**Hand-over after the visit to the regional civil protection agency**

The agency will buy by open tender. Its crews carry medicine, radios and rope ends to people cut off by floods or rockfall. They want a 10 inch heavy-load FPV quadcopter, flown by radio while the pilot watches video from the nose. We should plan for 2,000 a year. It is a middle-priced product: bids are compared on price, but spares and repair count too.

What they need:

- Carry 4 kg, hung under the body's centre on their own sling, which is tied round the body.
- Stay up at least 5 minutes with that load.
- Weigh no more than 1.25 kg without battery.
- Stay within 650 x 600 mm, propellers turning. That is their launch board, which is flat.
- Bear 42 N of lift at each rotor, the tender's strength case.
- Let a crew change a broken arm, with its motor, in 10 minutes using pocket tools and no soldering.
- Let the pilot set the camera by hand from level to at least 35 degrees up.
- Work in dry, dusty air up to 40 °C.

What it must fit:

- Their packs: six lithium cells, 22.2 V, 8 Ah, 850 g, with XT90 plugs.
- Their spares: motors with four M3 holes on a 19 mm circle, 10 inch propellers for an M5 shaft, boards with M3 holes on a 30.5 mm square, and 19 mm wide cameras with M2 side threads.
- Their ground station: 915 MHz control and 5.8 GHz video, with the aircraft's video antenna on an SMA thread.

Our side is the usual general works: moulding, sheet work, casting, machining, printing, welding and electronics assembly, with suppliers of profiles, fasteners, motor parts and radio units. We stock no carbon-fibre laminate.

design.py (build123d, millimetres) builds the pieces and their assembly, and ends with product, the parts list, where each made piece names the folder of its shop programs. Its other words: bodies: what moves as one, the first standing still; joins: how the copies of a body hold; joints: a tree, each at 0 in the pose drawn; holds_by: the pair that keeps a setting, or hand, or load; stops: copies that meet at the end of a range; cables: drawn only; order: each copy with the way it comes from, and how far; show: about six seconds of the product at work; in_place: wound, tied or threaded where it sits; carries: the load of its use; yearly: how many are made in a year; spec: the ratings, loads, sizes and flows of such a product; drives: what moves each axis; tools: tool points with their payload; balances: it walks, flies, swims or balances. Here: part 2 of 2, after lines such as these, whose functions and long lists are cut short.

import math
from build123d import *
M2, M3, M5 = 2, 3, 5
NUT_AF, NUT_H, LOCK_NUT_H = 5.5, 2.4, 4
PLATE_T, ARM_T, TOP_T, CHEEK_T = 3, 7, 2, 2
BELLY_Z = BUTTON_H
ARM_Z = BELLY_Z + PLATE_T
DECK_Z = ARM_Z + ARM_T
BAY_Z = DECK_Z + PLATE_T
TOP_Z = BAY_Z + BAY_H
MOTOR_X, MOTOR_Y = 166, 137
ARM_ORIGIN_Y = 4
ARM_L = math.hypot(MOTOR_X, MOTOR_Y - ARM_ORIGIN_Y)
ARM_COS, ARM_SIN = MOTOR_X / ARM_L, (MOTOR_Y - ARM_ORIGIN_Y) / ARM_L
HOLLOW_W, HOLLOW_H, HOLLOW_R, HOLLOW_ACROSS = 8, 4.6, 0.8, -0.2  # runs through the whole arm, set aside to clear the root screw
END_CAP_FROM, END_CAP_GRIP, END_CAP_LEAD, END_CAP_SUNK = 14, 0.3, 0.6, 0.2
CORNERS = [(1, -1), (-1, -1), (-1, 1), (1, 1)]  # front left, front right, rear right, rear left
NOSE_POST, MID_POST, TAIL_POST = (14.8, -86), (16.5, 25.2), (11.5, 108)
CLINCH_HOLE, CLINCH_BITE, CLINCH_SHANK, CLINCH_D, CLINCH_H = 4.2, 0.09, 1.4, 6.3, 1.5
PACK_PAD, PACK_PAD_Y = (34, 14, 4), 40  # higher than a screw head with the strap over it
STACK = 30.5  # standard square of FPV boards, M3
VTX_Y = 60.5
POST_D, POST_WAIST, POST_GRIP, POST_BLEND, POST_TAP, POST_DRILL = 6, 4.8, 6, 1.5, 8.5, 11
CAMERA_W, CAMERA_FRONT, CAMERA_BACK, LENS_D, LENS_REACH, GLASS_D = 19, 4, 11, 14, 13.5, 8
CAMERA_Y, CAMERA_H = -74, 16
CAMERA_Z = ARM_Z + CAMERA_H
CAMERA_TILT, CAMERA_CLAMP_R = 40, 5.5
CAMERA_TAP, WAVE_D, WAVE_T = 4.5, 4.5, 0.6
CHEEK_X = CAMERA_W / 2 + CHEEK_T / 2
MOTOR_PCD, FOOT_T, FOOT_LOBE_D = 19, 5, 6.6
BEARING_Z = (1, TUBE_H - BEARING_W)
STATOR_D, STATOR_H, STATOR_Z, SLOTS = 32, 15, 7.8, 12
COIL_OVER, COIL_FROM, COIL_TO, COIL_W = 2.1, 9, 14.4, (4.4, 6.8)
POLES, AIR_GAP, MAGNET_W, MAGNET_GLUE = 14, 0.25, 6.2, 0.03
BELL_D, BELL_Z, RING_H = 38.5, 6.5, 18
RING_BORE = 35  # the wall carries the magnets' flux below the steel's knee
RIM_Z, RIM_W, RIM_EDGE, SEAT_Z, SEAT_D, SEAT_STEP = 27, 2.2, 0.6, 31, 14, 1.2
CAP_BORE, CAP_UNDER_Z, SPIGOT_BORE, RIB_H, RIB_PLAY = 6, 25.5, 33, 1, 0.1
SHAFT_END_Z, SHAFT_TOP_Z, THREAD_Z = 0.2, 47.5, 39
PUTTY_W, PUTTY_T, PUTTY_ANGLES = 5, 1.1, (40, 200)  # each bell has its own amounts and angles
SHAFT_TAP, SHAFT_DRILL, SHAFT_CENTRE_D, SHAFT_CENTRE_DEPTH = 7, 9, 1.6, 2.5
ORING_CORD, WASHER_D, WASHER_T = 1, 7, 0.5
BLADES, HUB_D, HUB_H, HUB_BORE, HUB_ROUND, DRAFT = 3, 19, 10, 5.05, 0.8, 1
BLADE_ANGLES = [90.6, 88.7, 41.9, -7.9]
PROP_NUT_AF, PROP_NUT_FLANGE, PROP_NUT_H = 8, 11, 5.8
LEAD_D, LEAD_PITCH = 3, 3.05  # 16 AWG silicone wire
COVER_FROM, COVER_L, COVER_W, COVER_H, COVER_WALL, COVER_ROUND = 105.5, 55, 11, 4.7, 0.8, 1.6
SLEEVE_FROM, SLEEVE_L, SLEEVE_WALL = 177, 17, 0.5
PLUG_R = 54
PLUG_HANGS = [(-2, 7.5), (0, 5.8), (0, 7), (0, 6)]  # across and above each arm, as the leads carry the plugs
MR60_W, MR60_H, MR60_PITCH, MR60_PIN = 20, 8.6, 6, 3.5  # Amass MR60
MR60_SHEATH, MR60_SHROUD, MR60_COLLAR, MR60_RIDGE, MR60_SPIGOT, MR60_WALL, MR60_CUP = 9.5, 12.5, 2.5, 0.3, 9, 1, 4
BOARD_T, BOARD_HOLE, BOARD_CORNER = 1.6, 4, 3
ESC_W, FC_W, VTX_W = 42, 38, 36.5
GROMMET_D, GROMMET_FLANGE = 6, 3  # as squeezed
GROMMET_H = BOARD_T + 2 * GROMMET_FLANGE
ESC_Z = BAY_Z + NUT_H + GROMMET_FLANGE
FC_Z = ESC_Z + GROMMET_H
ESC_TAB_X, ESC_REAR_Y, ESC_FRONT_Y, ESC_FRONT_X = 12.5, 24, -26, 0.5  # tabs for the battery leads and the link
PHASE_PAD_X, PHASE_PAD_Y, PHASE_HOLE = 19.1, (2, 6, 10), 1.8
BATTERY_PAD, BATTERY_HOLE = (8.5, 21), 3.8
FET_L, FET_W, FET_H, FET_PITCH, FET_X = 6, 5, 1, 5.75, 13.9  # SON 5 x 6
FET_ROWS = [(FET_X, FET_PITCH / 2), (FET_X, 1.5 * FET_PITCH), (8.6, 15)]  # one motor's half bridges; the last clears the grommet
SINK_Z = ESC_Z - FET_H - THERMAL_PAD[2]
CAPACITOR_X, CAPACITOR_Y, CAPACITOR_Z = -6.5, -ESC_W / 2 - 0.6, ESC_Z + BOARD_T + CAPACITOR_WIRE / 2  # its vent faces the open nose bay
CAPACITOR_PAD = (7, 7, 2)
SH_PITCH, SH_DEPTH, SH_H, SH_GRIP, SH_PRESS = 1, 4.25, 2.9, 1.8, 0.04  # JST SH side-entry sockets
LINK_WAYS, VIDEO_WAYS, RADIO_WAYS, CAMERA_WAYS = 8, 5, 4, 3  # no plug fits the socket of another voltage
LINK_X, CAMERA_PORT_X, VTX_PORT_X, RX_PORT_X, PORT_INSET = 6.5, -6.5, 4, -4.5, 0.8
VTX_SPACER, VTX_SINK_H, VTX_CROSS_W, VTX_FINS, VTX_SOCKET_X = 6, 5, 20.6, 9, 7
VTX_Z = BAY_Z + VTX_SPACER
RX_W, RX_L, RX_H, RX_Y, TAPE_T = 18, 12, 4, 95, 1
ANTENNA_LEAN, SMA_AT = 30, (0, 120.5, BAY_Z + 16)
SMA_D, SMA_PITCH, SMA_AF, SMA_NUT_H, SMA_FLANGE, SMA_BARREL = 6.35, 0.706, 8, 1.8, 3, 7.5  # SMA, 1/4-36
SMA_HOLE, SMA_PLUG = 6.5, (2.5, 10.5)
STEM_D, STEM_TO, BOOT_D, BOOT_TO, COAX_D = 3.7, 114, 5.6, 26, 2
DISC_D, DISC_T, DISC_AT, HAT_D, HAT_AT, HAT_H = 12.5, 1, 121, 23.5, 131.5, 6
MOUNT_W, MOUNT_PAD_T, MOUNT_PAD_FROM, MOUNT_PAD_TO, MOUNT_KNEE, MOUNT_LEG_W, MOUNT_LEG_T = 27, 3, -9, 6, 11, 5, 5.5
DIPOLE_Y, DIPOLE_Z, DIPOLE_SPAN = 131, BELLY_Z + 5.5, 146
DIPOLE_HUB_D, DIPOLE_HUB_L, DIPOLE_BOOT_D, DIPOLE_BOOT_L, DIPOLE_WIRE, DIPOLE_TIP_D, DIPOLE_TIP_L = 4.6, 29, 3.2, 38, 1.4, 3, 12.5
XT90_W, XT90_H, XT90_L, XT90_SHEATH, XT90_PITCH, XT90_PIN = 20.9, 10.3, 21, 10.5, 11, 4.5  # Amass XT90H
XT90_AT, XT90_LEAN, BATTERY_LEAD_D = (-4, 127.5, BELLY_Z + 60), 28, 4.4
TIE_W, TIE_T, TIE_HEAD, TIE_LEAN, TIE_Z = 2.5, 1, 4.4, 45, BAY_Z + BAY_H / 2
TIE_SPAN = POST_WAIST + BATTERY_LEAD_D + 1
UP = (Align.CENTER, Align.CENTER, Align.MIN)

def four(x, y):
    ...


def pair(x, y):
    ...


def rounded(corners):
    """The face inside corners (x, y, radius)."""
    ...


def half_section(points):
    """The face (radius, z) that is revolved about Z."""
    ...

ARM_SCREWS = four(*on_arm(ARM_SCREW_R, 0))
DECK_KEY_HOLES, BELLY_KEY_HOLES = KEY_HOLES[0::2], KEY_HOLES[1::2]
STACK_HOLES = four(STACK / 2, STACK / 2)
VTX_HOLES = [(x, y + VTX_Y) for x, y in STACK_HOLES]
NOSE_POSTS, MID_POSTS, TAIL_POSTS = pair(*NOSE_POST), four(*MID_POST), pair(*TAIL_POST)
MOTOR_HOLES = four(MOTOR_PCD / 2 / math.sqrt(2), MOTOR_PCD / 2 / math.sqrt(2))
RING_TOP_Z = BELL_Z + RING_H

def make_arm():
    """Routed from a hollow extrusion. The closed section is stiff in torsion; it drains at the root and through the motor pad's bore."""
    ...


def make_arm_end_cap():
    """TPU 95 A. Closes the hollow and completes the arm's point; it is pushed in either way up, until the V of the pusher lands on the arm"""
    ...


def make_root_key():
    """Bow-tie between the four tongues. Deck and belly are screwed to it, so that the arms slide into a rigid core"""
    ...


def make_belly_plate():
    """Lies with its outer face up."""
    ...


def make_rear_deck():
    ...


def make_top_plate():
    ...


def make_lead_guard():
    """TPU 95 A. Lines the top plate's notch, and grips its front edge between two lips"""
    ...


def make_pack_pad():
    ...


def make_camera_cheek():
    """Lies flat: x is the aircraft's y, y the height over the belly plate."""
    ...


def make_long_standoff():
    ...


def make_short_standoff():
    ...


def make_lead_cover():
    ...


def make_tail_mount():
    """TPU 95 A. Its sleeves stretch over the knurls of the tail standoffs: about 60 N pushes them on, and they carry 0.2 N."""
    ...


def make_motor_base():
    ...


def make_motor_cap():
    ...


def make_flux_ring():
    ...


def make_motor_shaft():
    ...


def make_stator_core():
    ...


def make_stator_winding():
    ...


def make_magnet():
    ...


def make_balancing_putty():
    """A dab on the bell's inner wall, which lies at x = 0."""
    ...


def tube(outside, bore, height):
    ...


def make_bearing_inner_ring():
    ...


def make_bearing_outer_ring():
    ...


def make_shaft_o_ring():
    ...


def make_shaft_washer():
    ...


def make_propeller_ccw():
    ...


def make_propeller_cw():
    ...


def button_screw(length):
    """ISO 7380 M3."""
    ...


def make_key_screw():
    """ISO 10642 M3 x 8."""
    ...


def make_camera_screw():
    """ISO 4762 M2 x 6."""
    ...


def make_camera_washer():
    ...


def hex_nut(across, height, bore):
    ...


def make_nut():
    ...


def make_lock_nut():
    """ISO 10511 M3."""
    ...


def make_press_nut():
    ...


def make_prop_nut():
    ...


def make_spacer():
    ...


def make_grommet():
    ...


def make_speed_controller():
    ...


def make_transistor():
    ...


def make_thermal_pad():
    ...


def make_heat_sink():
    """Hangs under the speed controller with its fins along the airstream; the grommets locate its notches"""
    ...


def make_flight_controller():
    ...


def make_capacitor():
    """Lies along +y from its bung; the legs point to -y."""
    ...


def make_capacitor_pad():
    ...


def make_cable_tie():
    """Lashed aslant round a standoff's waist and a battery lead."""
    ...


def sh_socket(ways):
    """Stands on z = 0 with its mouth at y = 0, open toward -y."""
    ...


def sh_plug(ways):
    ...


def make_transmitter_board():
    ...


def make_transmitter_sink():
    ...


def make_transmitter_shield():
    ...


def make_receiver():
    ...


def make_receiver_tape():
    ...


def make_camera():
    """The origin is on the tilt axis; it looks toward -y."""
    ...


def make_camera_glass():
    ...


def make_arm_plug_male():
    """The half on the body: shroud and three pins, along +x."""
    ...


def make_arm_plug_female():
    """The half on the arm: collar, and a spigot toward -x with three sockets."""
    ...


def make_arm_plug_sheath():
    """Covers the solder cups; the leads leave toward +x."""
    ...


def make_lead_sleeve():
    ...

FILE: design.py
def xt90_outline(less=0.0):
    """Keyed by its bevelled minus side."""
    w, h = XT90_W / 2 - less, XT90_H / 2 - less
    return rounded([(w, -h, 0.8), (w, h, 0.8), (3 - w, h, 0.8), (-w, h - 3, 0.8), (-w, 3 - h, 0.8), (3 - w, -h, 0.8)])


def make_battery_plug():
    """The leads enter the sheath at z = 0; the mouth is at the top."""
    with BuildPart() as plug:
        with BuildSketch():
            add(xt90_outline(1.2))
        with BuildSketch(Plane.XY.offset(XT90_SHEATH)):
            add(xt90_outline(0.3))
        loft(ruled=True)
        for z in (2.5, 5, 7.5):  # finger ribs
            with Locations((0.8, 0, z)):
                Box(XT90_W - 9, XT90_H - 0.6, 1)
        with BuildSketch(Plane.XY.offset(XT90_SHEATH)):
            add(xt90_outline())
        extrude(amount=XT90_L)
        with Locations(*[(0.8, way * XT90_H / 2, XT90_SHEATH + z) for way in (1, -1) for z in (2, 4, 6)]):  # finger grooves
            Box(XT90_W - 9, 0.6, 1, mode=Mode.SUBTRACT)
        with BuildSketch(Plane.XY.offset(XT90_SHEATH + XT90_L)):
            add(xt90_outline(1))
        extrude(amount=-13, mode=Mode.SUBTRACT)
        with Locations(*pair(XT90_PITCH / 2, 0)):
            Cylinder(XT90_PIN / 2, XT90_SHEATH + XT90_L - 2, align=UP)
            Cylinder(BATTERY_LEAD_D / 2 + 0.3, 6, align=UP, mode=Mode.SUBTRACT)
    return plug.part


# Antennas: z runs along the video antenna from the face of the tail mount
def make_antenna_jack():
    with BuildPart() as jack:
        with Locations((0, 0, -MOUNT_PAD_T - SMA_FLANGE)):
            add(hex_nut(SMA_AF, SMA_FLANGE, 1), rotation=(0, 0, 30))
            Cylinder(SMA_D / 2, SMA_FLANGE + MOUNT_PAD_T + SMA_BARREL, align=UP)
            Cylinder(1.6, 4, align=(Align.CENTER, Align.CENTER, Align.MAX))  # crimp ferrule
    return jack.part


def make_antenna_jack_nut():
    return hex_nut(SMA_AF, SMA_NUT_H, SMA_D)


def make_antenna_plug():
    with BuildPart() as plug:
        with Locations((0, 0, SMA_PLUG[0])):
            add(hex_nut(SMA_AF, SMA_PLUG[1] - SMA_PLUG[0] - 1, SMA_D))
        revolve(half_section([(0, SMA_BARREL), (SMA_D / 2 + 0.3, SMA_BARREL), (SMA_D / 2 + 0.3, SMA_PLUG[1]), (0, SMA_PLUG[1])]), Axis.Z)
    return plug.part


def make_antenna_coax():
    with BuildPart() as coax:
        with Locations((0, 0, SMA_PLUG[1])):
            Cylinder(COAX_D / 2, HAT_AT - SMA_PLUG[1], align=UP)
        with Locations((0, 0, DISC_AT + DISC_T)):
            Cone(DISC_D / 4, COAX_D / 2, 1.2, align=UP)  # solder fillet
    return coax.part


def make_antenna_sleeve():
    with BuildPart() as sleeve:
        revolve(half_section([(COAX_D / 2, SMA_PLUG[1]), (BOOT_D / 2, SMA_PLUG[1]), (BOOT_D / 2, SMA_PLUG[1] + 3), (STEM_D / 2, BOOT_TO), (STEM_D / 2, STEM_TO), (COAX_D / 2, STEM_TO)]), Axis.Z)
    return sleeve.part


def make_antenna_disc():
    return tube(DISC_D, COAX_D, DISC_T)


def make_antenna_hat():
    r = HAT_D / 2
    with BuildPart() as hat:
        revolve(half_section([(0, 0), (r, 0), (r, 1), (r - 0.5, 1), (r - 0.5, HAT_H - 1), (r, HAT_H - 1), (r, HAT_H), (r - 3, HAT_H), (r - 3, HAT_H - 0.4),
                              (1.5, HAT_H - 0.4), (1, HAT_H + 0.5), (0, HAT_H + 0.5)]), Axis.Z)
    return hat.part


def make_dipole():
    tip = DIPOLE_SPAN / 2
    half = [(DIPOLE_HUB_L / 2, DIPOLE_HUB_D / 2), (DIPOLE_HUB_L / 2, DIPOLE_BOOT_D / 2), (DIPOLE_BOOT_L / 2, DIPOLE_BOOT_D / 2 - 0.2), (DIPOLE_BOOT_L / 2, DIPOLE_WIRE / 2),
            (tip - DIPOLE_TIP_L, DIPOLE_WIRE / 2), (tip - DIPOLE_TIP_L + 1, DIPOLE_TIP_D / 2), (tip - 0.6, DIPOLE_TIP_D / 2), (tip, DIPOLE_TIP_D / 2 - 0.6), (tip, 0)]
    with BuildPart() as dipole:
        with BuildSketch():
            Polygon(*[(-x, r) for x, r in reversed(half)], *half, align=None)
        revolve(axis=Axis.X)
        with BuildSketch(Plane.XZ):
            Circle(DIPOLE_BOOT_D / 2)
        extrude(amount=7)  # stem of its feed
    return dipole.part


# Places
ARM_ANGLES = [math.degrees(math.atan2(end * ARM_SIN, side * ARM_COS)) for side, end in CORNERS]
ARMS = [Pos(0, end * ARM_ORIGIN_Y, DECK_Z) * Rot(0, 0, angle) for (side, end), angle in zip(CORNERS, ARM_ANGLES)]  # on the top face
ARM_SEATS = [arm * (Pos(0, 0, -ARM_T) if side * end > 0 else Rot(180, 0, 0)) for arm, (side, end) in zip(ARMS, CORNERS)]  # every other arm lies turned over
MOTORS = [arm * Pos(ARM_L, 0, 0) for arm in ARMS]
ROTORS = [Pos(x, y, DECK_Z) * Rot(0, 0, angle) for (x, y), angle in zip(four(MOTOR_X, MOTOR_Y), BLADE_ANGLES)]
PLUGS = [arm * Pos(PLUG_R + MR60_SHEATH, across, above) for arm, (across, above) in zip(ARMS, PLUG_HANGS)]
ANTENNA = Pos(SMA_AT) * Rot(-ANTENNA_LEAN, 0, 0)
BATTERY_PLUG = Pos(XT90_AT) * Rot(-XT90_LEAN, 0, 0)
CAMERA = Pos(0, CAMERA_Y, CAMERA_Z)
CAMERA_SEATS = [CAMERA * Pos(side * (CAMERA_W / 2 + CHEEK_T), y, 0) * Rot(0, side * 90, 0) for side in (1, -1) for y in (0, CAMERA_CLAMP_R)]
TIES = [Pos(x, y, TIE_Z) * Rot(-TIE_LEAN, 0, 0) for x, y in pair(MID_POST[0] + (POST_WAIST - TIE_SPAN) / 2, MID_POST[1])]
FLIP, ABOUT = Rot(180, 0, 0), Rot(0, 0, 180)
LINK_PORTS = [Pos(LINK_X, ESC_FRONT_Y + PORT_INSET, ESC_Z + BOARD_T), Pos(LINK_X, PORT_INSET - FC_W / 2, FC_Z + BOARD_T)]
CAMERA_PORT = Pos(CAMERA_PORT_X, PORT_INSET - FC_W / 2, FC_Z + BOARD_T)
RADIO_PORT = Pos(RX_PORT_X, FC_W / 2 - PORT_INSET, FC_Z + BOARD_T) * ABOUT
VIDEO_PORTS = [Pos(VTX_PORT_X, FC_W / 2 - PORT_INSET, FC_Z + BOARD_T) * ABOUT, Pos(VTX_SOCKET_X, VTX_Y + VTX_W / 2 - PORT_INSET, VTX_Z + BOARD_T) * ABOUT]
THERMAL_PADS = [Pos(0, end * FET_ROWS[-1][1], SINK_Z) for end in (-1, 1)] + [Pos(side * FET_X, 0, SINK_Z) * Rot(0, 0, 90) for side in (1, -1)]
PUTTY = [Rot(0, 0, angle) * Pos(bore / 2, 0, z) for angle, bore, z in zip(PUTTY_ANGLES, (RING_BORE, SPIGOT_BORE), (BELL_Z + 0.1, RING_TOP_Z - PUTTY_T))]

if __name__ == "__main__":
    arm, cheek, long_post, short_post, cover, sleeve = make_arm(), make_camera_cheek(), make_long_standoff(), make_short_standoff(), make_lead_cover(), make_lead_sleeve()
    base, cap, ring, shaft, core, winding, magnet = make_motor_base(), make_motor_cap(), make_flux_ring(), make_motor_shaft(), make_stator_core(), make_stator_winding(), make_magnet()
    inner, outer, o_ring, washer = make_bearing_inner_ring(), make_bearing_outer_ring(), make_shaft_o_ring(), make_shaft_washer()
    ccw, cw, prop_nut = make_propeller_ccw(), make_propeller_cw(), make_prop_nut()
    male, female, sheath = make_arm_plug_male(), make_arm_plug_female(), make_arm_plug_sheath()
    screw = {length: button_screw(length) for length in (6, 8, 12, 14, 16, 20, 25)}
    nut, lock_nut, press_nut, spacer, grommet, tie = make_nut(), make_lock_nut(), make_press_nut(), make_spacer(), make_grommet(), make_cable_tie()
    camera_screw, camera_washer, end_cap, pack_pad = make_camera_screw(), make_camera_washer(), make_arm_end_cap(), make_pack_pad()
    key_screw, putty, transistor, thermal_pad = make_key_screw(), make_balancing_putty(), make_transistor(), make_thermal_pad()
    link_socket, link_plug, video_socket, video_plug = sh_socket(LINK_WAYS), sh_plug(LINK_WAYS), sh_socket(VIDEO_WAYS), sh_plug(VIDEO_WAYS)
    assembly = Compound(children=[
        Pos(0, 0, ARM_Z) * Rot(0, 180, 0) * make_belly_plate(),  # Belly plate-1
        Pos(0, 0, DECK_Z) * make_rear_deck(),  # Rear deck-1
        Pos(0, 0, TOP_Z) * make_top_plate(),  # Top plate-1
        Pos(0, 0, TOP_Z) * make_lead_guard(),  # Lead guard-1
        *[Pos(0, y, TOP_Z + TOP_T) * pack_pad for y in (-PACK_PAD_Y, PACK_PAD_Y)],  # Pack pad
        Pos(0, 0, ARM_Z) * make_root_key(),  # Root key-1
        *[Pos(x, y, BAY_Z) * key_screw for x, y in DECK_KEY_HOLES],  # Key screw
        *[Pos(x, y, BELLY_Z) * FLIP * key_screw for x, y in BELLY_KEY_HOLES],  # Key screw
        *[at * arm for at in ARM_SEATS],  # Arm
        *[at * Pos(ARM_L + END_CAP_FROM - END_CAP_SUNK, HOLLOW_ACROSS, ARM_T / 2) * end_cap for at in ARM_SEATS],  # Arm end cap
        *[Location(Plane.YZ.offset(x - CHEEK_T / 2)) * Pos(0, ARM_Z, 0) * cheek for x in (CHEEK_X, -CHEEK_X)],  # Camera cheek
        *[Pos(x, y, ARM_Z) * long_post for x, y in NOSE_POSTS],  # Long standoff
        *[Pos(x, y, BAY_Z) * short_post for x, y in MID_POSTS + TAIL_POSTS],  # Short standoff
        *[Pos(x, y, TOP_Z + TOP_T) * screw[8] for x, y in NOSE_POSTS + MID_POSTS + TAIL_POSTS],  # Plate screw
        *[Pos(x, y, BELLY_Z) * FLIP * screw[8] for x, y in NOSE_POSTS],  # Plate screw
        *[Pos(x, y, DECK_Z) * FLIP * screw[8] for x, y in TAIL_POSTS],  # Plate screw
        *[Pos(x, y, BELLY_Z) * FLIP * screw[20] for x, y in MID_POSTS],  # Root screw
        *[Pos(x, y, BELLY_Z) * FLIP * screw[14] for x, y in ARM_SCREWS],  # Arm screw
        *[Pos(x, y, BAY_Z) * press_nut for x, y in ARM_SCREWS],  # Press nut
        *[at * base for at in MOTORS],  # Motor base
        *[at * Pos(x, y, -ARM_T) * FLIP * screw[12] for at in MOTORS for x, y in MOTOR_HOLES],  # Motor screw
        *[at * Pos(0, 0, STATOR_Z) * core for at in MOTORS],  # Stator core
        *[at * Pos(0, 0, STATOR_Z) * winding for at in MOTORS],  # Stator winding
        *[at * Pos(0, 0, z) * outer for at in MOTORS for z in BEARING_Z],  # Bearing outer ring
        *[at * Pos(0, 0, z) * inner for at in ROTORS for z in BEARING_Z],  # Bearing inner ring
        *[at * shaft for at in ROTORS],  # Motor shaft
        *[at * cap for at in ROTORS],  # Motor cap
        *[at * Pos(0, 0, BELL_Z) * ring for at in ROTORS],  # Flux ring
        *[at * Pos(0, 0, STATOR_Z) * Rot(0, 0, k * 360 / POLES) * magnet for at in ROTORS for k in range(POLES)],  # Magnet
        *[at * dab * putty for at in ROTORS for dab in PUTTY],  # Balancing putty
        *[at * Pos(0, 0, (SHAFT_END_Z + BEARING_Z[0]) / 2) * o_ring for at in ROTORS],  # Shaft O-ring
        *[at * Pos(0, 0, SHAFT_END_Z - WASHER_T) * washer for at in ROTORS],  # Shaft washer
        *[at * Pos(0, 0, SHAFT_END_Z - WASHER_T) * FLIP * screw[6] for at in ROTORS],  # Shaft screw
        *[at * Pos(0, 0, SEAT_Z + HUB_H / 2) * ccw for at in ROTORS[0::2]],  # Propeller CCW
        *[at * Pos(0, 0, SEAT_Z + HUB_H / 2) * cw for at in ROTORS[1::2]],  # Propeller CW
        *[at * Pos(0, 0, SEAT_Z + HUB_H) * prop_nut for at in ROTORS],  # Propeller nut
        *[at * Pos(COVER_FROM, 0, 0) * cover for at in ARMS],  # Lead cover
        *[at * Pos(SLEEVE_FROM, 0, 0) * sleeve for at in ARMS],  # Lead sleeve
        *[at * male for at in PLUGS],  # Arm plug male
        *[at * Pos(MR60_SHROUD, 0, 0) * female for at in PLUGS],  # Arm plug female
        *[at * end * sheath for at in PLUGS for end in (ABOUT, Pos(MR60_SHROUD + MR60_COLLAR, 0, 0))],  # Arm plug sheath
        *[Pos(x, y, DECK_Z) * FLIP * screw[25] for x, y in STACK_HOLES],  # Stack screw
        *[Pos(x, y, BAY_Z) * nut for x, y in STACK_HOLES],  # Nut
        *[Pos(x, y, BAY_Z + NUT_H + 2 * GROMMET_H) * lock_nut for x, y in STACK_HOLES],  # Lock nut
        *[Pos(x, y, z - GROMMET_FLANGE) * grommet for z in (ESC_Z, FC_Z) for x, y in STACK_HOLES],  # Grommet
        Pos(0, 0, ESC_Z) * make_speed_controller(),  # Speed controller-1
        Pos(0, 0, FC_Z) * make_flight_controller(),  # Flight controller-1
        *[Pos(x, y, ESC_Z - FET_H) * transistor for row in FET_ROWS for x, y in four(*row)],  # Low-side transistor
        *[at * thermal_pad for at in THERMAL_PADS],  # Thermal pad
        Pos(0, 0, SINK_Z) * FLIP * make_heat_sink(),  # Heat sink-1
        Pos(CAPACITOR_X, CAPACITOR_Y, CAPACITOR_Z) * ABOUT * make_capacitor(),  # Capacitor-1
        Pos(CAPACITOR_X, CAPACITOR_Y - 1 - CAPACITOR_PAD[1] / 2, BAY_Z) * make_capacitor_pad(),  # Capacitor pad-1
        *[at * tie for at in TIES],  # Cable tie
        *[at * link_socket for at in LINK_PORTS],  # Link socket
        *[at * link_plug for at in LINK_PORTS],  # Link plug
        *[at * video_socket for at in VIDEO_PORTS],  # Video socket
        *[at * video_plug for at in VIDEO_PORTS],  # Video plug
        RADIO_PORT * sh_socket(RADIO_WAYS),  # Signal socket-1
        RADIO_PORT * sh_plug(RADIO_WAYS),  # Signal plug-1
        CAMERA_PORT * sh_socket(CAMERA_WAYS),  # Camera socket-1
        CAMERA_PORT * sh_plug(CAMERA_WAYS),  # Camera plug-1
        Pos(0, VTX_Y, VTX_Z) * make_transmitter_board(),  # Transmitter board-1
        Pos(0, VTX_Y, VTX_Z + BOARD_T) * make_transmitter_sink(),  # Transmitter sink-1
        Pos(0, VTX_Y, VTX_Z) * make_transmitter_shield(),  # Transmitter shield-1
        *[Pos(x, y, BAY_Z) * spacer for x, y in VTX_HOLES],  # Spacer
        *[Pos(x, y, DECK_Z) * FLIP * screw[16] for x, y in VTX_HOLES],  # Transmitter screw
        *[Pos(x, y, VTX_Z + BOARD_T) * lock_nut for x, y in VTX_HOLES],  # Lock nut
        Pos(0, RX_Y, BAY_Z) * make_receiver_tape(),  # Receiver tape-1
        Pos(0, RX_Y, BAY_Z + TAPE_T) * make_receiver(),  # Receiver-1
        CAMERA * make_camera(),  # Camera-1
        CAMERA * make_camera_glass(),  # Camera glass-1
        *[at * camera_washer for at in CAMERA_SEATS],  # Camera washer
        *[at * Pos(0, 0, WAVE_T) * camera_screw for at in CAMERA_SEATS],  # Camera screw
        Pos(0, 0, 0) * make_tail_mount(),  # Tail mount-1
        ANTENNA * make_antenna_jack(),  # Antenna jack-1
        ANTENNA * make_antenna_jack_nut(),  # Antenna jack nut-1
        ANTENNA * make_antenna_plug(),  # Antenna plug-1
        ANTENNA * make_antenna_coax(),  # Antenna coax-1
        ANTENNA * make_antenna_sleeve(),  # Antenna sleeve-1
        ANTENNA * Pos(0, 0, DISC_AT) * make_antenna_disc(),  # Antenna disc-1
        ANTENNA * Pos(0, 0, HAT_AT) * make_antenna_hat(),  # Antenna hat-1
        Pos(0, DIPOLE_Y, DIPOLE_Z) * make_dipole(),  # T antenna-1
        BATTERY_PLUG * make_battery_plug(),  # Battery plug-1
    ])


def copies(name, first, last=None):
    """Names of copies first to last; with one number."""
    return [f"{name}-{k}" for k in (range(first, last + 1) if last else range(1, first + 1))]


def share(name, each, k):
    """The copies that belong to corner k (1 to 4)."""
    return copies(name, each * (k - 1) + 1, each * k)


def spot(at, x=0.0, y=0.0, z=0.0):
    return list((at * Pos(x, y, z)).position)


def way(at, x=0.0, y=0.0, z=0.0):
    return list((at * Pos(x, y, z)).position - at.position)


def wire(d, finish, *points, start="frame"):
    """points: (place, direction) along the way."""
    return {"d": d, "finish": finish, "through": [[start if k == 0 else "frame", list(p), list(Vector(v).normalized())] for k, (p, v) in enumerate(points)]}


def motor_wires(k):
    """Three phases from the speed controller to the plug, and three from the plug to the stator."""
    at, plug, (side, end), wires = ARMS[k], PLUGS[k], CORNERS[k], []
    along, flat_z = way(at, 1), LEAD_D / 2 + SLEEVE_WALL + 0.25
    for n, pad_y in zip((-1, 0, 1), PHASE_PAD_Y):
        t = n * side * end
        pad = (side * PHASE_PAD_X, end * pad_y, ESC_Z + BOARD_T + LEAD_D / 2)
        wires.append(wire(LEAD_D, "black rubber", (pad, (side, (0.6 + 0.2 * n) * end, 0.2)), (spot(plug, -MR60_SHEATH, t * MR60_PITCH), along),
                          (spot(plug, -MR60_CUP, t * MR60_PITCH), along)))
        wires.append(wire(LEAD_D, "black rubber", (spot(plug, MR60_SHROUD + MR60_COLLAR + MR60_CUP, t * MR60_PITCH), along),
                          (spot(at, COVER_FROM + 1, t * LEAD_PITCH, flat_z), along), (spot(at, SLEEVE_FROM + SLEEVE_L, t * LEAD_PITCH, flat_z), along),
                          (spot(at, ARM_L - COIL_TO + 3, t * (LEAD_PITCH - 0.1), STATOR_Z - COIL_OVER - 0.8), way(at, 1, 0, 0.7))))
    return wires


def battery_wire(side, finish):
    return wire(BATTERY_LEAD_D, finish, ((side * BATTERY_PAD[0], BATTERY_PAD[1], ESC_Z + BOARD_T + BATTERY_LEAD_D / 2), (side * 1.3, 1, 0.2)),
                ((side * (MID_POST[0] - (POST_WAIST + BATTERY_LEAD_D) / 2), MID_POST[1] + 4.5, TIE_Z + 0.5), (-side * 0.1, 1, 0.45)),
                ((side * 11, 48, TOP_Z - 4.2), (0, 1, 0)), ((side * 11, 78, TOP_Z - 4.5), (-side * 0.12, 1, 0)), ((side * 2.6, 107.5, TOP_Z), (0, 1, 1)),
                (spot(BATTERY_PLUG, side * XT90_PITCH / 2), way(BATTERY_PLUG, z=1)), (spot(BATTERY_PLUG, side * XT90_PITCH / 2, 0, 6), way(BATTERY_PLUG, z=1)))


def pin(port, ways, n):
    """Where wire n leaves the plug in that socket."""
    return spot(port, (n - (ways - 1) / 2) * SH_PITCH, 0.9 - SH_GRIP, SH_H / 2)


def signal_wires():
    d, wires, rear, front, high = 0.7, [], (0, 1, 0), (0, -1, 0), FC_Z + BOARD_T + SH_H / 2
    for n, colour in enumerate(("red", "black", "white", "white", "white", "white", "yellow", "black")):
        low, top = pin(LINK_PORTS[0], LINK_WAYS, n), pin(LINK_PORTS[1], LINK_WAYS, n)
        wires.append(wire(d, f"{colour} plastic", (low, front), ((low[0], low[1] - 5, (low[2] + top[2]) / 2), (0, 0, 1)), ((top[0], low[1], top[2]), rear), (top, rear)))
    for n, colour in enumerate(("red", "black", "yellow")):
        port = pin(CAMERA_PORT, CAMERA_WAYS, n)
        wires.append(wire(d, f"{colour} plastic", (spot(CAMERA, 3 + n, CAMERA_BACK + 1.5, 6.5), rear), ((7 + n, -49, BAY_Z + 8), rear),
                          ((1 + n, -38, high - 0.5), (-1, 1.2, 0.5)), ((port[0], -24, high), rear), (port, rear), start="camera"))
    for n, colour in enumerate(("red", "black", "yellow", "black", "white")):
        start, end = (pin(port, VIDEO_WAYS, n) for port in VIDEO_PORTS)
        wires.append(wire(d, f"{colour} plastic", (start, rear), ((start[0] - 1.5, 76, high - 1), rear), ((end[0], 88, end[2] + 3.5), (0.3, 0, -1)), (end, front)))
    for n, colour in enumerate(("red", "black", "blue", "white")):
        start = pin(RADIO_PORT, RADIO_WAYS, n)
        wires.append(wire(d, f"{colour} plastic", (start, rear), ((start[0], 74, high - 1), rear), ((start[0] + 4, RX_Y - RX_L / 2 + 2, BAY_Z + TAPE_T + RX_H), (0, 0.3, -1))))
    return wires


ROTOR_NAMES = ["front left rotor", "front right rotor", "rear right rotor", "rear left rotor"]
PROPELLERS = ["Propeller CCW-1", "Propeller CW-1", "Propeller CCW-2", "Propeller CW-2"]
SPINS = [1, -1, 1, -1]
SIGNAL_JOINTS = [(f"{kind} plug-{k}", f"{kind} socket-{k}") for kind, count in (("Link", 2), ("Video", 2), ("Signal", 1), ("Camera", 1)) for k in range(1, count + 1)]
FC_SOCKETS = ["Link socket-2", "Video socket-1", "Signal socket-1", "Camera socket-1"]
MOTOR_KV, RATED_AMPS, PEAK_AMPS, LOADED_RPM = 900, 30, 58, 15000
PACK_VOLTS, PACK_AMPS = 22.2, 90
TORQUE_PER_AMP = 60 / (2 * math.pi * MOTOR_KV)
PAYLOAD_KG, BATTERY_KG, THRUST = 4, 0.85, 42
ABOVE, BELOW = [0, 0, 1], [0, 0, -1]
SHEET = {"material": "aluminium 7075-T6", "finish": "black anodised"}
STATOR = "wound stator 3215, 12 slots, 900 KV, 25.2 V 58 A"

MR60 = "Amass MR60 three-pin connector pair with sheaths, 60 A"
TRANSMITTER = "video transmitter 5.8 GHz 2.5 W, 7 to 36 V 12 W, with heat sink"
VIDEO_ANTENNA = "5.8 GHz circular-polarised antenna 2.5 dBi, SMA"
PIGTAIL = "SMA bulkhead jack with MMCX pigtail"
FPV_CAMERA = "FPV camera 19 mm, 1200 TVL, 165 deg, 5 to 25 V 0.6 W, brass M2 inserts"


def thread(male, d, pitch, start, end):
    return {"male": male, "d": d, "pitch": pitch, "from": list(start), "to": list(end)}


def put(names, side, travel):
    return {"put": names if isinstance(names, list) else [names], "from": list(side), "travel": travel}


def motor_steps(k):
    """One motor, built aside and screwed to its arm."""
    bearings = [[f"Bearing outer ring-{n}", f"Bearing inner ring-{n}"] for n in (2 * k - 1, 2 * k)]
    bell = [{"put": [f"Motor cap-{k}"]}, put(f"Motor shaft-{k}", BELOW, 30), put(f"Flux ring-{k}", BELOW, 30), put(share("Magnet", POLES, k), BELOW, 25),
            *[{"put": [dab], "path": [way(ROTORS[k - 1] * at, -2), way(ROTORS[k - 1], z=-25)]}  # pressed on at the balancing machine, in two planes, to ISO 21940 G2.5
              for dab, at in zip(share("Balancing putty", 2, k), PUTTY)]]
    motor = [{"put": [f"Motor base-{k}"]}, put(bearings[0], BELOW, 10), put(bearings[1], ABOVE, 10), put([f"Stator core-{k}", f"Stator winding-{k}"], ABOVE, 25),
             put(f"@bell {k}", ABOVE, 30), put(f"Shaft O-ring-{k}", BELOW, 5), put(f"Shaft washer-{k}", BELOW, 5), put(f"Shaft screw-{k}", BELOW, 10)]
    return [{"group": f"bell {k}", "steps": bell}, {"group": f"motor {k}", "steps": motor}, put(f"@motor {k}", ABOVE, 10), put(share("Motor screw", 4, k), BELOW, 15)]


def arm_steps(k):
    return [put(f"Arm-{k}", way(ARMS[k - 1], 1), 50), put(f"Arm screw-{k}", BELOW, 20), put(f"Short standoff-{k}", ABOVE, 10), put(f"Root screw-{k}", BELOW, 25)]


def board_steps(name, board, grommets, parts, under=()):
    steps = [{"put": [board]}, put(parts, ABOVE, 8), put(grommets, ABOVE, 8), *[put(layer, BELOW, 8) for layer in under]]
    return [{"group": name, "steps": steps}, put(f"@{name}", ABOVE, 30)]


product = {
    "name": "10 inch heavy-load FPV quadcopter",
    "yearly": 2000,
    "pieces": {
        "Belly plate": {"folder": "belly_plate", **SHEET},
        "Rear deck": {"folder": "rear_deck", **SHEET},
        "Top plate": {"folder": "top_plate", **SHEET},
        "Root key": {"folder": "root_key", **SHEET},
        "Arm": {"folder": "arm", "material": "aluminium 6061-T6", "finish": "black anodised"},
        "Arm end cap": {"folder": "arm_end_cap", "material": "TPU", "finish": "black plastic"},
        "Camera cheek": {"folder": "camera_cheek", **SHEET},
        "Long standoff": {"folder": "long_standoff", "material": "aluminium 6061-T6", "finish": "black anodised"},
        "Short standoff": {"folder": "short_standoff", "material": "aluminium 6061-T6", "finish": "black anodised"},
        "Motor base": {"folder": "motor_base", "material": "aluminium 6061-T6", "finish": "black anodised"},
        "Motor cap": {"folder": "motor_cap", "material": "aluminium 7075-T6", "finish": "black anodised"},
        "Flux ring": {"folder": "flux_ring", "material": "mild steel S235", "finish": "black paint"},
        "Motor shaft": {"folder": "motor_shaft", "material": "stainless steel 420", "finish": "stainless steel",
                        "threads": [thread(True, M5, 0.8, (0, 0, THREAD_Z), (0, 0, SHAFT_TOP_Z)), thread(False, M3, 0.5, (0, 0, SHAFT_END_Z), (0, 0, SHAFT_END_Z + SHAFT_TAP))]},
        "Propeller CCW": {"folder": "propeller_ccw", "material": "PA6-GF30", "finish": "#404045 plastic"},
        "Propeller CW": {"folder": "propeller_cw", "material": "PA6-GF30", "finish": "#404045 plastic"},
        "Lead cover": {"folder": "lead_cover", "material": "PVC", "finish": "#3a3637 plastic"},
        "Tail mount": {"folder": "tail_mount", "material": "TPU", "finish": "black plastic"},
        "Lead guard": {"folder": "lead_guard", "material": "TPU", "finish": "black plastic"},
        "Heat sink": {"folder": "heat_sink", "material": "aluminium 6063-T6", "finish": "black anodised"},
        "Speed controller": {"folder": "speed_controller", "material": "FR4", "finish": "black plastic"},
        "Flight controller": {"folder": "flight_controller", "material": "FR4", "finish": "black plastic"},
        "Stator core": {"bought": STATOR, "material": "electrical steel", "finish": "dark green paint", "grams": 33},
        "Stator winding": {"bought": STATOR, "material": "copper", "finish": "copper", "grams": 24},
        "Magnet": {"bought": "arc magnet N52SH 15 x 6.2 x 1.2", "material": "neodymium", "finish": "nickel", "grams": 0.86},
        "Balancing putty": {"bought": "two-part epoxy balancing putty", "material": "epoxy resin", "finish": "#3060b0 plastic", "grams": 0.01},
        "Bearing outer ring": {"bought": "BEARING 685"},
        "Bearing inner ring": {"bought": "BEARING 685"},
        "Shaft O-ring": {"bought": "ORING 5x1"},
        "Shaft washer": {"bought": "ISO7089 M3"},
        "Shaft screw": {"bought": "ISO7380 M3x6"},
        "Plate screw": {"bought": "ISO7380 M3x8", "finish": "stainless steel"},
        "Motor screw": {"bought": "ISO7380 M3x12", "finish": "blackened steel"},
        "Arm screw": {"bought": "ISO7380 M3x14", "finish": "blackened steel"},  # ends inside its nut, under the motor leads
        "Key screw": {"bought": "ISO10642 M3x8", "finish": "blackened steel"},
        "Transmitter screw": {"bought": "ISO7380 M3x16", "finish": "blackened steel"},
        "Root screw": {"bought": "ISO7380 M3x20", "finish": "blackened steel"},
        "Stack screw": {"bought": "ISO7380 M3x25", "finish": "blackened steel"},
        "Camera screw": {"bought": "ISO4762 M2x6", "finish": "blackened steel"},
        "Camera washer": {"bought": "DIN137 M2", "finish": "blackened steel"},
        "Nut": {"bought": "ISO4032 M3", "finish": "blackened steel"},
        "Lock nut": {"bought": "ISO10511 M3", "finish": "blackened steel"},
        "Press nut": {"bought": "self-clinching nut S-M3-2, shank 1.4", "material": "steel", "finish": "blackened steel", "grams": 0.35,
                      "threads": [thread(False, M3, 0.5, (0, 0, -CLINCH_SHANK), (0, 0, CLINCH_H))]},
        "Propeller nut": {"bought": "flanged nylon-insert lock nut M5, low", "material": "steel", "finish": "blackened steel", "grams": 1.6,
                          "threads": [thread(False, M5, 0.8, (0, 0, 0), (0, 0, PROP_NUT_H))]},
        "Spacer": {"bought": "aluminium round spacer M3 x 6, plain, outside 6", "material": "aluminium", "finish": "black anodised", "grams": 0.3},
        "Grommet": {"bought": "silicone damping grommet M3 for a 4 mm board hole", "material": "silicone", "finish": "black rubber", "grams": 0.2},
        "Lead sleeve": {"bought": "heat-shrink sleeve 10 mm, 2:1", "material": "polyolefin", "finish": "black rubber", "grams": 0.2},
        "Arm plug male": {"bought": MR60, "material": "PA6", "finish": "#f5c832 plastic", "grams": 4},
        "Arm plug female": {"bought": MR60, "material": "PA6", "finish": "#f5c832 plastic", "grams": 4},
        "Arm plug sheath": {"bought": MR60, "material": "PA6", "finish": "#66676c plastic", "grams": 0.8},
        "Battery plug": {"bought": "Amass XT90H male battery plug with sheath, 90 A", "material": "PA6", "finish": "#38383b plastic", "grams": 8},
        "Low-side transistor": {"bought": "MOSFET CSD18509Q5B, 40 V 100 A 1 mOhm, SON 5 x 6", "material": "epoxy", "finish": "black plastic", "grams": 0.1},
        "Thermal pad": {"bought": "acrylic thermal pad 0.5 mm, 3 W/mK, adhesive on both sides", "material": "acrylic", "finish": "grey rubber", "grams": 0.15},
        "Capacitor": {"bought": "low-ESR electrolytic capacitor 1000 uF 35 V, 12.5 x 20", "material": "aluminium", "finish": "black plastic", "grams": 4},
        "Capacitor pad": {"bought": "double-sided foam tape 2 mm", "material": "foam", "finish": "dark grey rubber", "grams": 0.1},
        "Pack pad": {"bought": "solid silicone strip 14 x 4, self-adhesive, cut to 34", "material": "silicone", "finish": "black rubber", "grams": 2.3},
        "Cable tie": {"bought": "cable tie 2.5 x 100, 80 N, trimmed", "material": "PA6", "finish": "black plastic", "grams": 0.1},
        "Link socket": {"bought": "JST SH socket SM08B-SRSS-TB", "material": "PA6", "finish": "white plastic", "grams": 0.2},
        "Link plug": {"bought": "JST SH plug SHR-08V-S", "material": "PA6", "finish": "white plastic", "grams": 0.1},
        "Video socket": {"bought": "JST SH socket SM05B-SRSS-TB", "material": "PA6", "finish": "white plastic", "grams": 0.1},
        "Video plug": {"bought": "JST SH plug SHR-05V-S", "material": "PA6", "finish": "white plastic", "grams": 0.1},
        "Camera socket": {"bought": "JST SH socket SM03B-SRSS-TB", "material": "PA6", "finish": "white plastic", "grams": 0.1},
        "Camera plug": {"bought": "JST SH plug SHR-03V-S", "material": "PA6", "finish": "white plastic", "grams": 0.1},
        "Signal socket": {"bought": "JST SH socket SM04B-SRSS-TB", "material": "PA6", "finish": "white plastic", "grams": 0.1},
        "Signal plug": {"bought": "JST SH plug SHR-04V-S", "material": "PA6", "finish": "white plastic", "grams": 0.1},
        "Transmitter board": {"bought": TRANSMITTER, "material": "FR4", "finish": "#55552f plastic", "grams": 7},
        "Transmitter sink": {"bought": TRANSMITTER, "material": "aluminium", "finish": "black anodised", "grams": 11},
        "Transmitter shield": {"bought": TRANSMITTER, "material": "aluminium", "finish": "black anodised", "grams": 5},
        "Receiver": {"bought": "ELRS receiver 915 MHz, 5 V 0.5 W, sleeved", "material": "FR4", "finish": "dark grey plastic", "grams": 1.5},
        "Receiver tape": {"bought": "double-sided foam tape 1 mm", "material": "foam", "finish": "dark grey rubber", "grams": 0.1},
        "Camera": {"bought": FPV_CAMERA, "material": "ABS", "finish": "black plastic", "grams": 8,
                   "threads": [thread(False, M2, 0.4, (side * CAMERA_W / 2, y, 0), (side * (CAMERA_W / 2 - CAMERA_TAP), y, 0)) for side in (1, -1) for y in (0, CAMERA_CLAMP_R)]},
        "Camera glass": {"bought": FPV_CAMERA, "material": "glass", "finish": "clear", "grams": 0.2},
        "Antenna jack": {"bought": PIGTAIL, "material": "brass", "finish": "brass", "grams": 3, "threads": [thread(True, SMA_D, SMA_PITCH, (0, 0, -MOUNT_PAD_T), (0, 0, SMA_BARREL))]},
        "Antenna jack nut": {"bought": "SMA panel nut 1/4-36", "material": "brass", "finish": "brass", "grams": 0.4, "threads": [thread(False, SMA_D, SMA_PITCH, (0, 0, 0), (0, 0, SMA_NUT_H))]},
        "Antenna plug": {"bought": VIDEO_ANTENNA, "material": "brass", "finish": "brass", "grams": 2.5, "threads": [thread(False, SMA_D, SMA_PITCH, (0, 0, SMA_PLUG[0]), (0, 0, SMA_BARREL))]},
        "Antenna coax": {"bought": VIDEO_ANTENNA, "material": "copper", "finish": "nickel", "grams": 3},
        "Antenna sleeve": {"bought": VIDEO_ANTENNA, "material": "polyolefin", "finish": "black plastic", "grams": 1},
        "Antenna disc": {"bought": VIDEO_ANTENNA, "material": "FR4", "finish": "#e0303c plastic", "grams": 0.3},
        "Antenna hat": {"bought": VIDEO_ANTENNA, "material": "ABS", "finish": "#e0303c plastic", "grams": 2.5},
        "T antenna": {"bought": "T dipole antenna 915 MHz with U.FL lead", "material": "TPE", "finish": "black plastic", "grams": 3.5},
    },
    "bodies": {
        "frame": ["Belly plate-1"],
        **{name: [PROPELLERS[k - 1], *share("Magnet", POLES, k), *share("Balancing putty", 2, k), *share("Bearing inner ring", 2, k),
                  *[f"{piece}-{k}" for piece in ("Motor shaft", "Motor cap", "Flux ring", "Shaft O-ring", "Shaft washer", "Shaft screw", "Propeller nut")]]
           for k, name in enumerate(ROTOR_NAMES, 1)},
        "camera": ["Camera-1", "Camera glass-1", *copies("Camera screw", 4), *copies("Camera washer", 4)],
    },
    # Screws that end in metal without a lock nut take medium thread lock; it is listed only at the motors
    "joins": [
        *[join for k in range(1, 5) for join in (
            [f"Press nut-{k}", "Rear deck-1", "press"],
            [f"Arm end cap-{k}", f"Arm-{k}", "press"],
            [f"Stator core-{k}", f"Motor base-{k}", "glue"],
            [f"Motor shaft-{k}", f"Motor cap-{k}", "press"],
            [f"Shaft screw-{k}", f"Motor shaft-{k}", "glue"],  # thread lock
            *[[screw, f"Motor base-{k}", "glue"] for screw in share("Motor screw", 4, k)],  # thread lock
            [f"Flux ring-{k}", f"Motor cap-{k}", "press"],  # with retaining compound; the magnets key the ring to the cap
            [f"Lead cover-{k}", f"Arm-{k}", "glue"],
            *[[ring, f"Motor base-{k}", "press"] for ring in share("Bearing outer ring", 2, k)],  # with anaerobic retaining compound for 150 C in the bare seats, which widen when warm
            *[[dab, f"{piece}-{k}", "glue"] for dab, piece in zip(share("Balancing putty", 2, k), ("Flux ring", "Motor cap"))],
            *[[magnet, f"Flux ring-{k}", "glue"] for magnet in share("Magnet", POLES, k)])],
        *[["Tail mount-1", post, "press"] for post in copies("Short standoff", 5, 6)],
        ["T antenna-1", "Tail mount-1", "snap"],
        ["Lead guard-1", "Top plate-1", "glue"],
        *[[pad, "Top plate-1", "glue"] for pad in copies("Pack pad", 2)],
        ["Receiver tape-1", "Rear deck-1", "glue"],
        ["Receiver-1", "Receiver tape-1", "glue"],
        *[[transistor, "Speed controller-1", "solder"] for transistor in copies("Low-side transistor", 12)],
        *[[f"Thermal pad-{pad}", f"Low-side transistor-{k}", "glue"] for pad, under in enumerate(((9, 10), (11, 12), (1, 4, 5, 8), (2, 3, 6, 7)), 1) for k in under],
        *[[pad, "Heat sink-1", "glue"] for pad in copies("Thermal pad", 4)],
        ["Capacitor-1", "Speed controller-1", "solder"],
        ["Capacitor pad-1", "Rear deck-1", "glue"],
        ["Capacitor-1", "Capacitor pad-1", "glue"],
        ["Cable tie-1", "Short standoff-4", "tie"],
        ["Cable tie-2", "Short standoff-3", "tie"],
        ["Link socket-1", "Speed controller-1", "solder"],
        *[[socket, "Flight controller-1", "solder"] for socket in FC_SOCKETS],
        ["Video socket-2", "Transmitter board-1", "solder"],
        *[[plug, socket, "press"] for plug, socket in SIGNAL_JOINTS],
    ],
    "joints": [
        *[{"name": name, "type": "hinge", "on": "frame", "moves": name, "at": spot(at), "axis": [0, 0, 1]} for name, at in zip(ROTOR_NAMES, ROTORS)],
        {"name": "camera tilt", "type": "hinge", "on": "frame", "moves": "camera", "at": spot(CAMERA), "axis": [-1, 0, 0], "range": [0, CAMERA_TILT],
         "holds_by": ["Camera screw-2", "Camera cheek-1"]},
    ],
    "stops": [{"joint": "camera tilt", "at": angle, "between": ["Camera screw-2", "Camera cheek-1"]} for angle in (0, CAMERA_TILT)],
    "drives": [{"joint": name, "by": [f"Stator core-{k}", f"Flux ring-{k}"], "rated": round(RATED_AMPS * TORQUE_PER_AMP, 2), "peak": round(PEAK_AMPS * TORQUE_PER_AMP, 2),
                "speed": LOADED_RPM * 6, "brake": False} for k, name in enumerate(ROTOR_NAMES, 1)],
    "tools": [{"on": "Belly plate-1", "at": [0, 0, BELLY_Z], "payload_kg": PAYLOAD_KG}],
    "balances": True,
    # Rails. The 6S 8 Ah pack is strapped on the top plate for flight, and is not fitted here.
    #   10 V 0.1 A and 3.3 V 0.05 A: converters on the speed controller, for its gate drivers and processors
    #   9 V 1 A: converter on the flight controller, for the camera
    #   5 V 1 A: converter on the flight controller, for the receiver and the 3.3 V regulator of its chips
    # Each motor: one 60 A bridge of the speed controller, three 16 AWG leads to an MR60 plug, three on to the stator; back-EMF gives its position.
    #   The bridges have 40 V transistors of 1.6 mOhm hot, and a 26 V surge clamp. At 4 x 30 A the board loses 19 W and runs 50 K over the air on its heat sink.
    # Flight controller: eight-wire link (battery, two grounds, four throttles, current); gyro and barometer are on the board.
    # Camera: 9 V, ground, video. Transmitter: battery, ground, video with its ground, control, and coax to the SMA jack.
    # Receiver: 5 V, ground, serial in and out, and coax to the T antenna.
    # Stop: the radio's arming switch or a lost link stops all four bridges; the XT90 plug isolates. The product has no fuse.
    "cables": [
        *[lead for k in range(4) for lead in motor_wires(k)],
        battery_wire(1, "#e02830 plastic"),
        battery_wire(-1, "black rubber"),
        *signal_wires(),
        wire(1.8, "black rubber", ((-VTX_SOCKET_X, VTX_Y + VTX_W / 2, VTX_Z + BOARD_T + 1.8), (0, 1, 0)), ((-3, 97, BAY_Z + 8), (0.2, 1, -0.2)),
             ((0, 108, BAY_Z + 4), (0, 1, -0.1)), (spot(ANTENNA, z=-MOUNT_PAD_T - SMA_FLANGE - 4), way(ANTENNA, z=1))),
        wire(1.1, "black rubber", ((4, RX_Y + RX_L / 2, BAY_Z + TAPE_T + RX_H / 2), (0, 1, 0)), ((2.5, 111, BAY_Z - 2), (-0.1, 1, -1.2)), ((0, DIPOLE_Y - 7, DIPOLE_Z), (0, 1, 0))),
    ],
    "order": [
        {"put": ["Rear deck-1"]},
        put(copies("Press nut", 4), ABOVE, 5),
        put(copies("Stack screw", 4), BELOW, 30),
        put(copies("Nut", 4), ABOVE, 25),
        put("Root key-1", BELOW, 10),
        put(copies("Key screw", 2), ABOVE, 12),
        put("Belly plate-1", BELOW, 10),
        put(copies("Key screw", 3, 4), BELOW, 12),
        *[step for k in range(1, 5) for step in arm_steps(k)],
        *[put(f"Arm end cap-{k}", way(at, 1), 10) for k, at in enumerate(ARMS, 1)],
        put(copies("Short standoff", 5, 6), ABOVE, 10),
        put(copies("Long standoff", 2), ABOVE, 10),
        put(copies("Plate screw", 9, 12), BELOW, 12),
        *[step for k in range(1, 5) for step in motor_steps(k)],
        *[put(f"Lead sleeve-{k}", way(at, -1), 20) for k, at in enumerate(ARMS, 1)],
        put(copies("Lead cover", 4), ABOVE, 10),
        put("Capacitor pad-1", ABOVE, 25),
        *board_steps("power board", "Speed controller-1", copies("Grommet", 4), ["Link socket-1", "Capacitor-1"],
                     under=(copies("Low-side transistor", 12), copies("Thermal pad", 4), "Heat sink-1")),
        {"put": copies("Cable tie", 2), "in_place": "tied"},
        *[put([f"Arm plug male-{k}", f"Arm plug female-{k}", *share("Arm plug sheath", 2, k)], ABOVE, 15) for k in range(1, 5)],
        *board_steps("control board", "Flight controller-1", copies("Grommet", 5, 8), FC_SOCKETS),
        put(copies("Lock nut", 4), ABOVE, 8),
        put(copies("Spacer", 4), ABOVE, 10),
        put(["Transmitter board-1", "Transmitter sink-1", "Transmitter shield-1"], ABOVE, 25),
        put("Video socket-2", ABOVE, 10),
        put(copies("Transmitter screw", 4), BELOW, 20),
        put(copies("Lock nut", 5, 8), ABOVE, 10),
        put("Receiver tape-1", ABOVE, 25),
        put("Receiver-1", ABOVE, 25),
        put([*copies("Link plug", 2), "Camera plug-1"], (0, -1, 0), 5),
        put([*copies("Video plug", 2), "Signal plug-1"], (0, 1, 0), 5),
        {"group": "nose", "steps": [put(["Camera-1", "Camera glass-1"], ABOVE, 1), put("Camera cheek-1", (1, 0, 0), 5), put("Camera cheek-2", (-1, 0, 0), 5),
                                    *[put(share(piece, 2, k), (side, 0, 0), 8) for k, side in ((1, 1), (2, -1)) for piece in ("Camera washer", "Camera screw")]]},
        put("@nose", ABOVE, 40),
        {"group": "tail", "steps": [{"put": ["Tail mount-1"]}, put("Antenna jack-1", way(ANTENNA, z=-1), 12), put("Antenna jack nut-1", way(ANTENNA, z=1), 10),
                                    put("T antenna-1", BELOW, 8)]},
        put("@tail", ABOVE, 35),
        {"group": "lid", "steps": [{"put": ["Top plate-1"]}, put("Lead guard-1", (0, 1, 0), 15), put(copies("Pack pad", 2), ABOVE, 5)]},
        put("@lid", ABOVE, 10),
        put(copies("Plate screw", 8), ABOVE, 12),
        put([f"Antenna {part}-1" for part in ("plug", "coax", "sleeve", "disc", "hat")], way(ANTENNA, z=1), 10),
        put("Battery plug-1", (0, -1, 1), 15),
        put(PROPELLERS, ABOVE, 20),  # each balanced on a mandrel to 0.2 g mm, by sanding the back of its heavy blade
        put(copies("Propeller nut", 4), ABOVE, 10),  # 1.5 N m
    ],
    "show": [
        {"move": {"camera tilt": 30}, "seconds": 1},
        {"move": {name: 360 * spin for name, spin in zip(ROTOR_NAMES, SPINS)}, "seconds": 1.5},
        {"move": {name: 2520 * spin for name, spin in zip(ROTOR_NAMES, SPINS)}, "seconds": 3, "steady": True},
        {"move": {"camera tilt": 0}, "seconds": 1},
    ],
    "carries": [{"on": ["Top plate-1"], "newtons": round(BATTERY_KG * 9.81)}],
    "spec": {
        "grams": 1000,
        "volts": PACK_VOLTS,
        "mates": [["Motor base-1", f"PCD {MOTOR_PCD}"], ["Rear deck-1", f"holes {STACK}"], ["Motor shaft-1", "M5"]],
        "loads": [{"on": f"Motor base-{k}", "newtons": THRUST, "way": ABOVE, "at": spot(at)} for k, at in enumerate(MOTORS, 1)],
    },
}
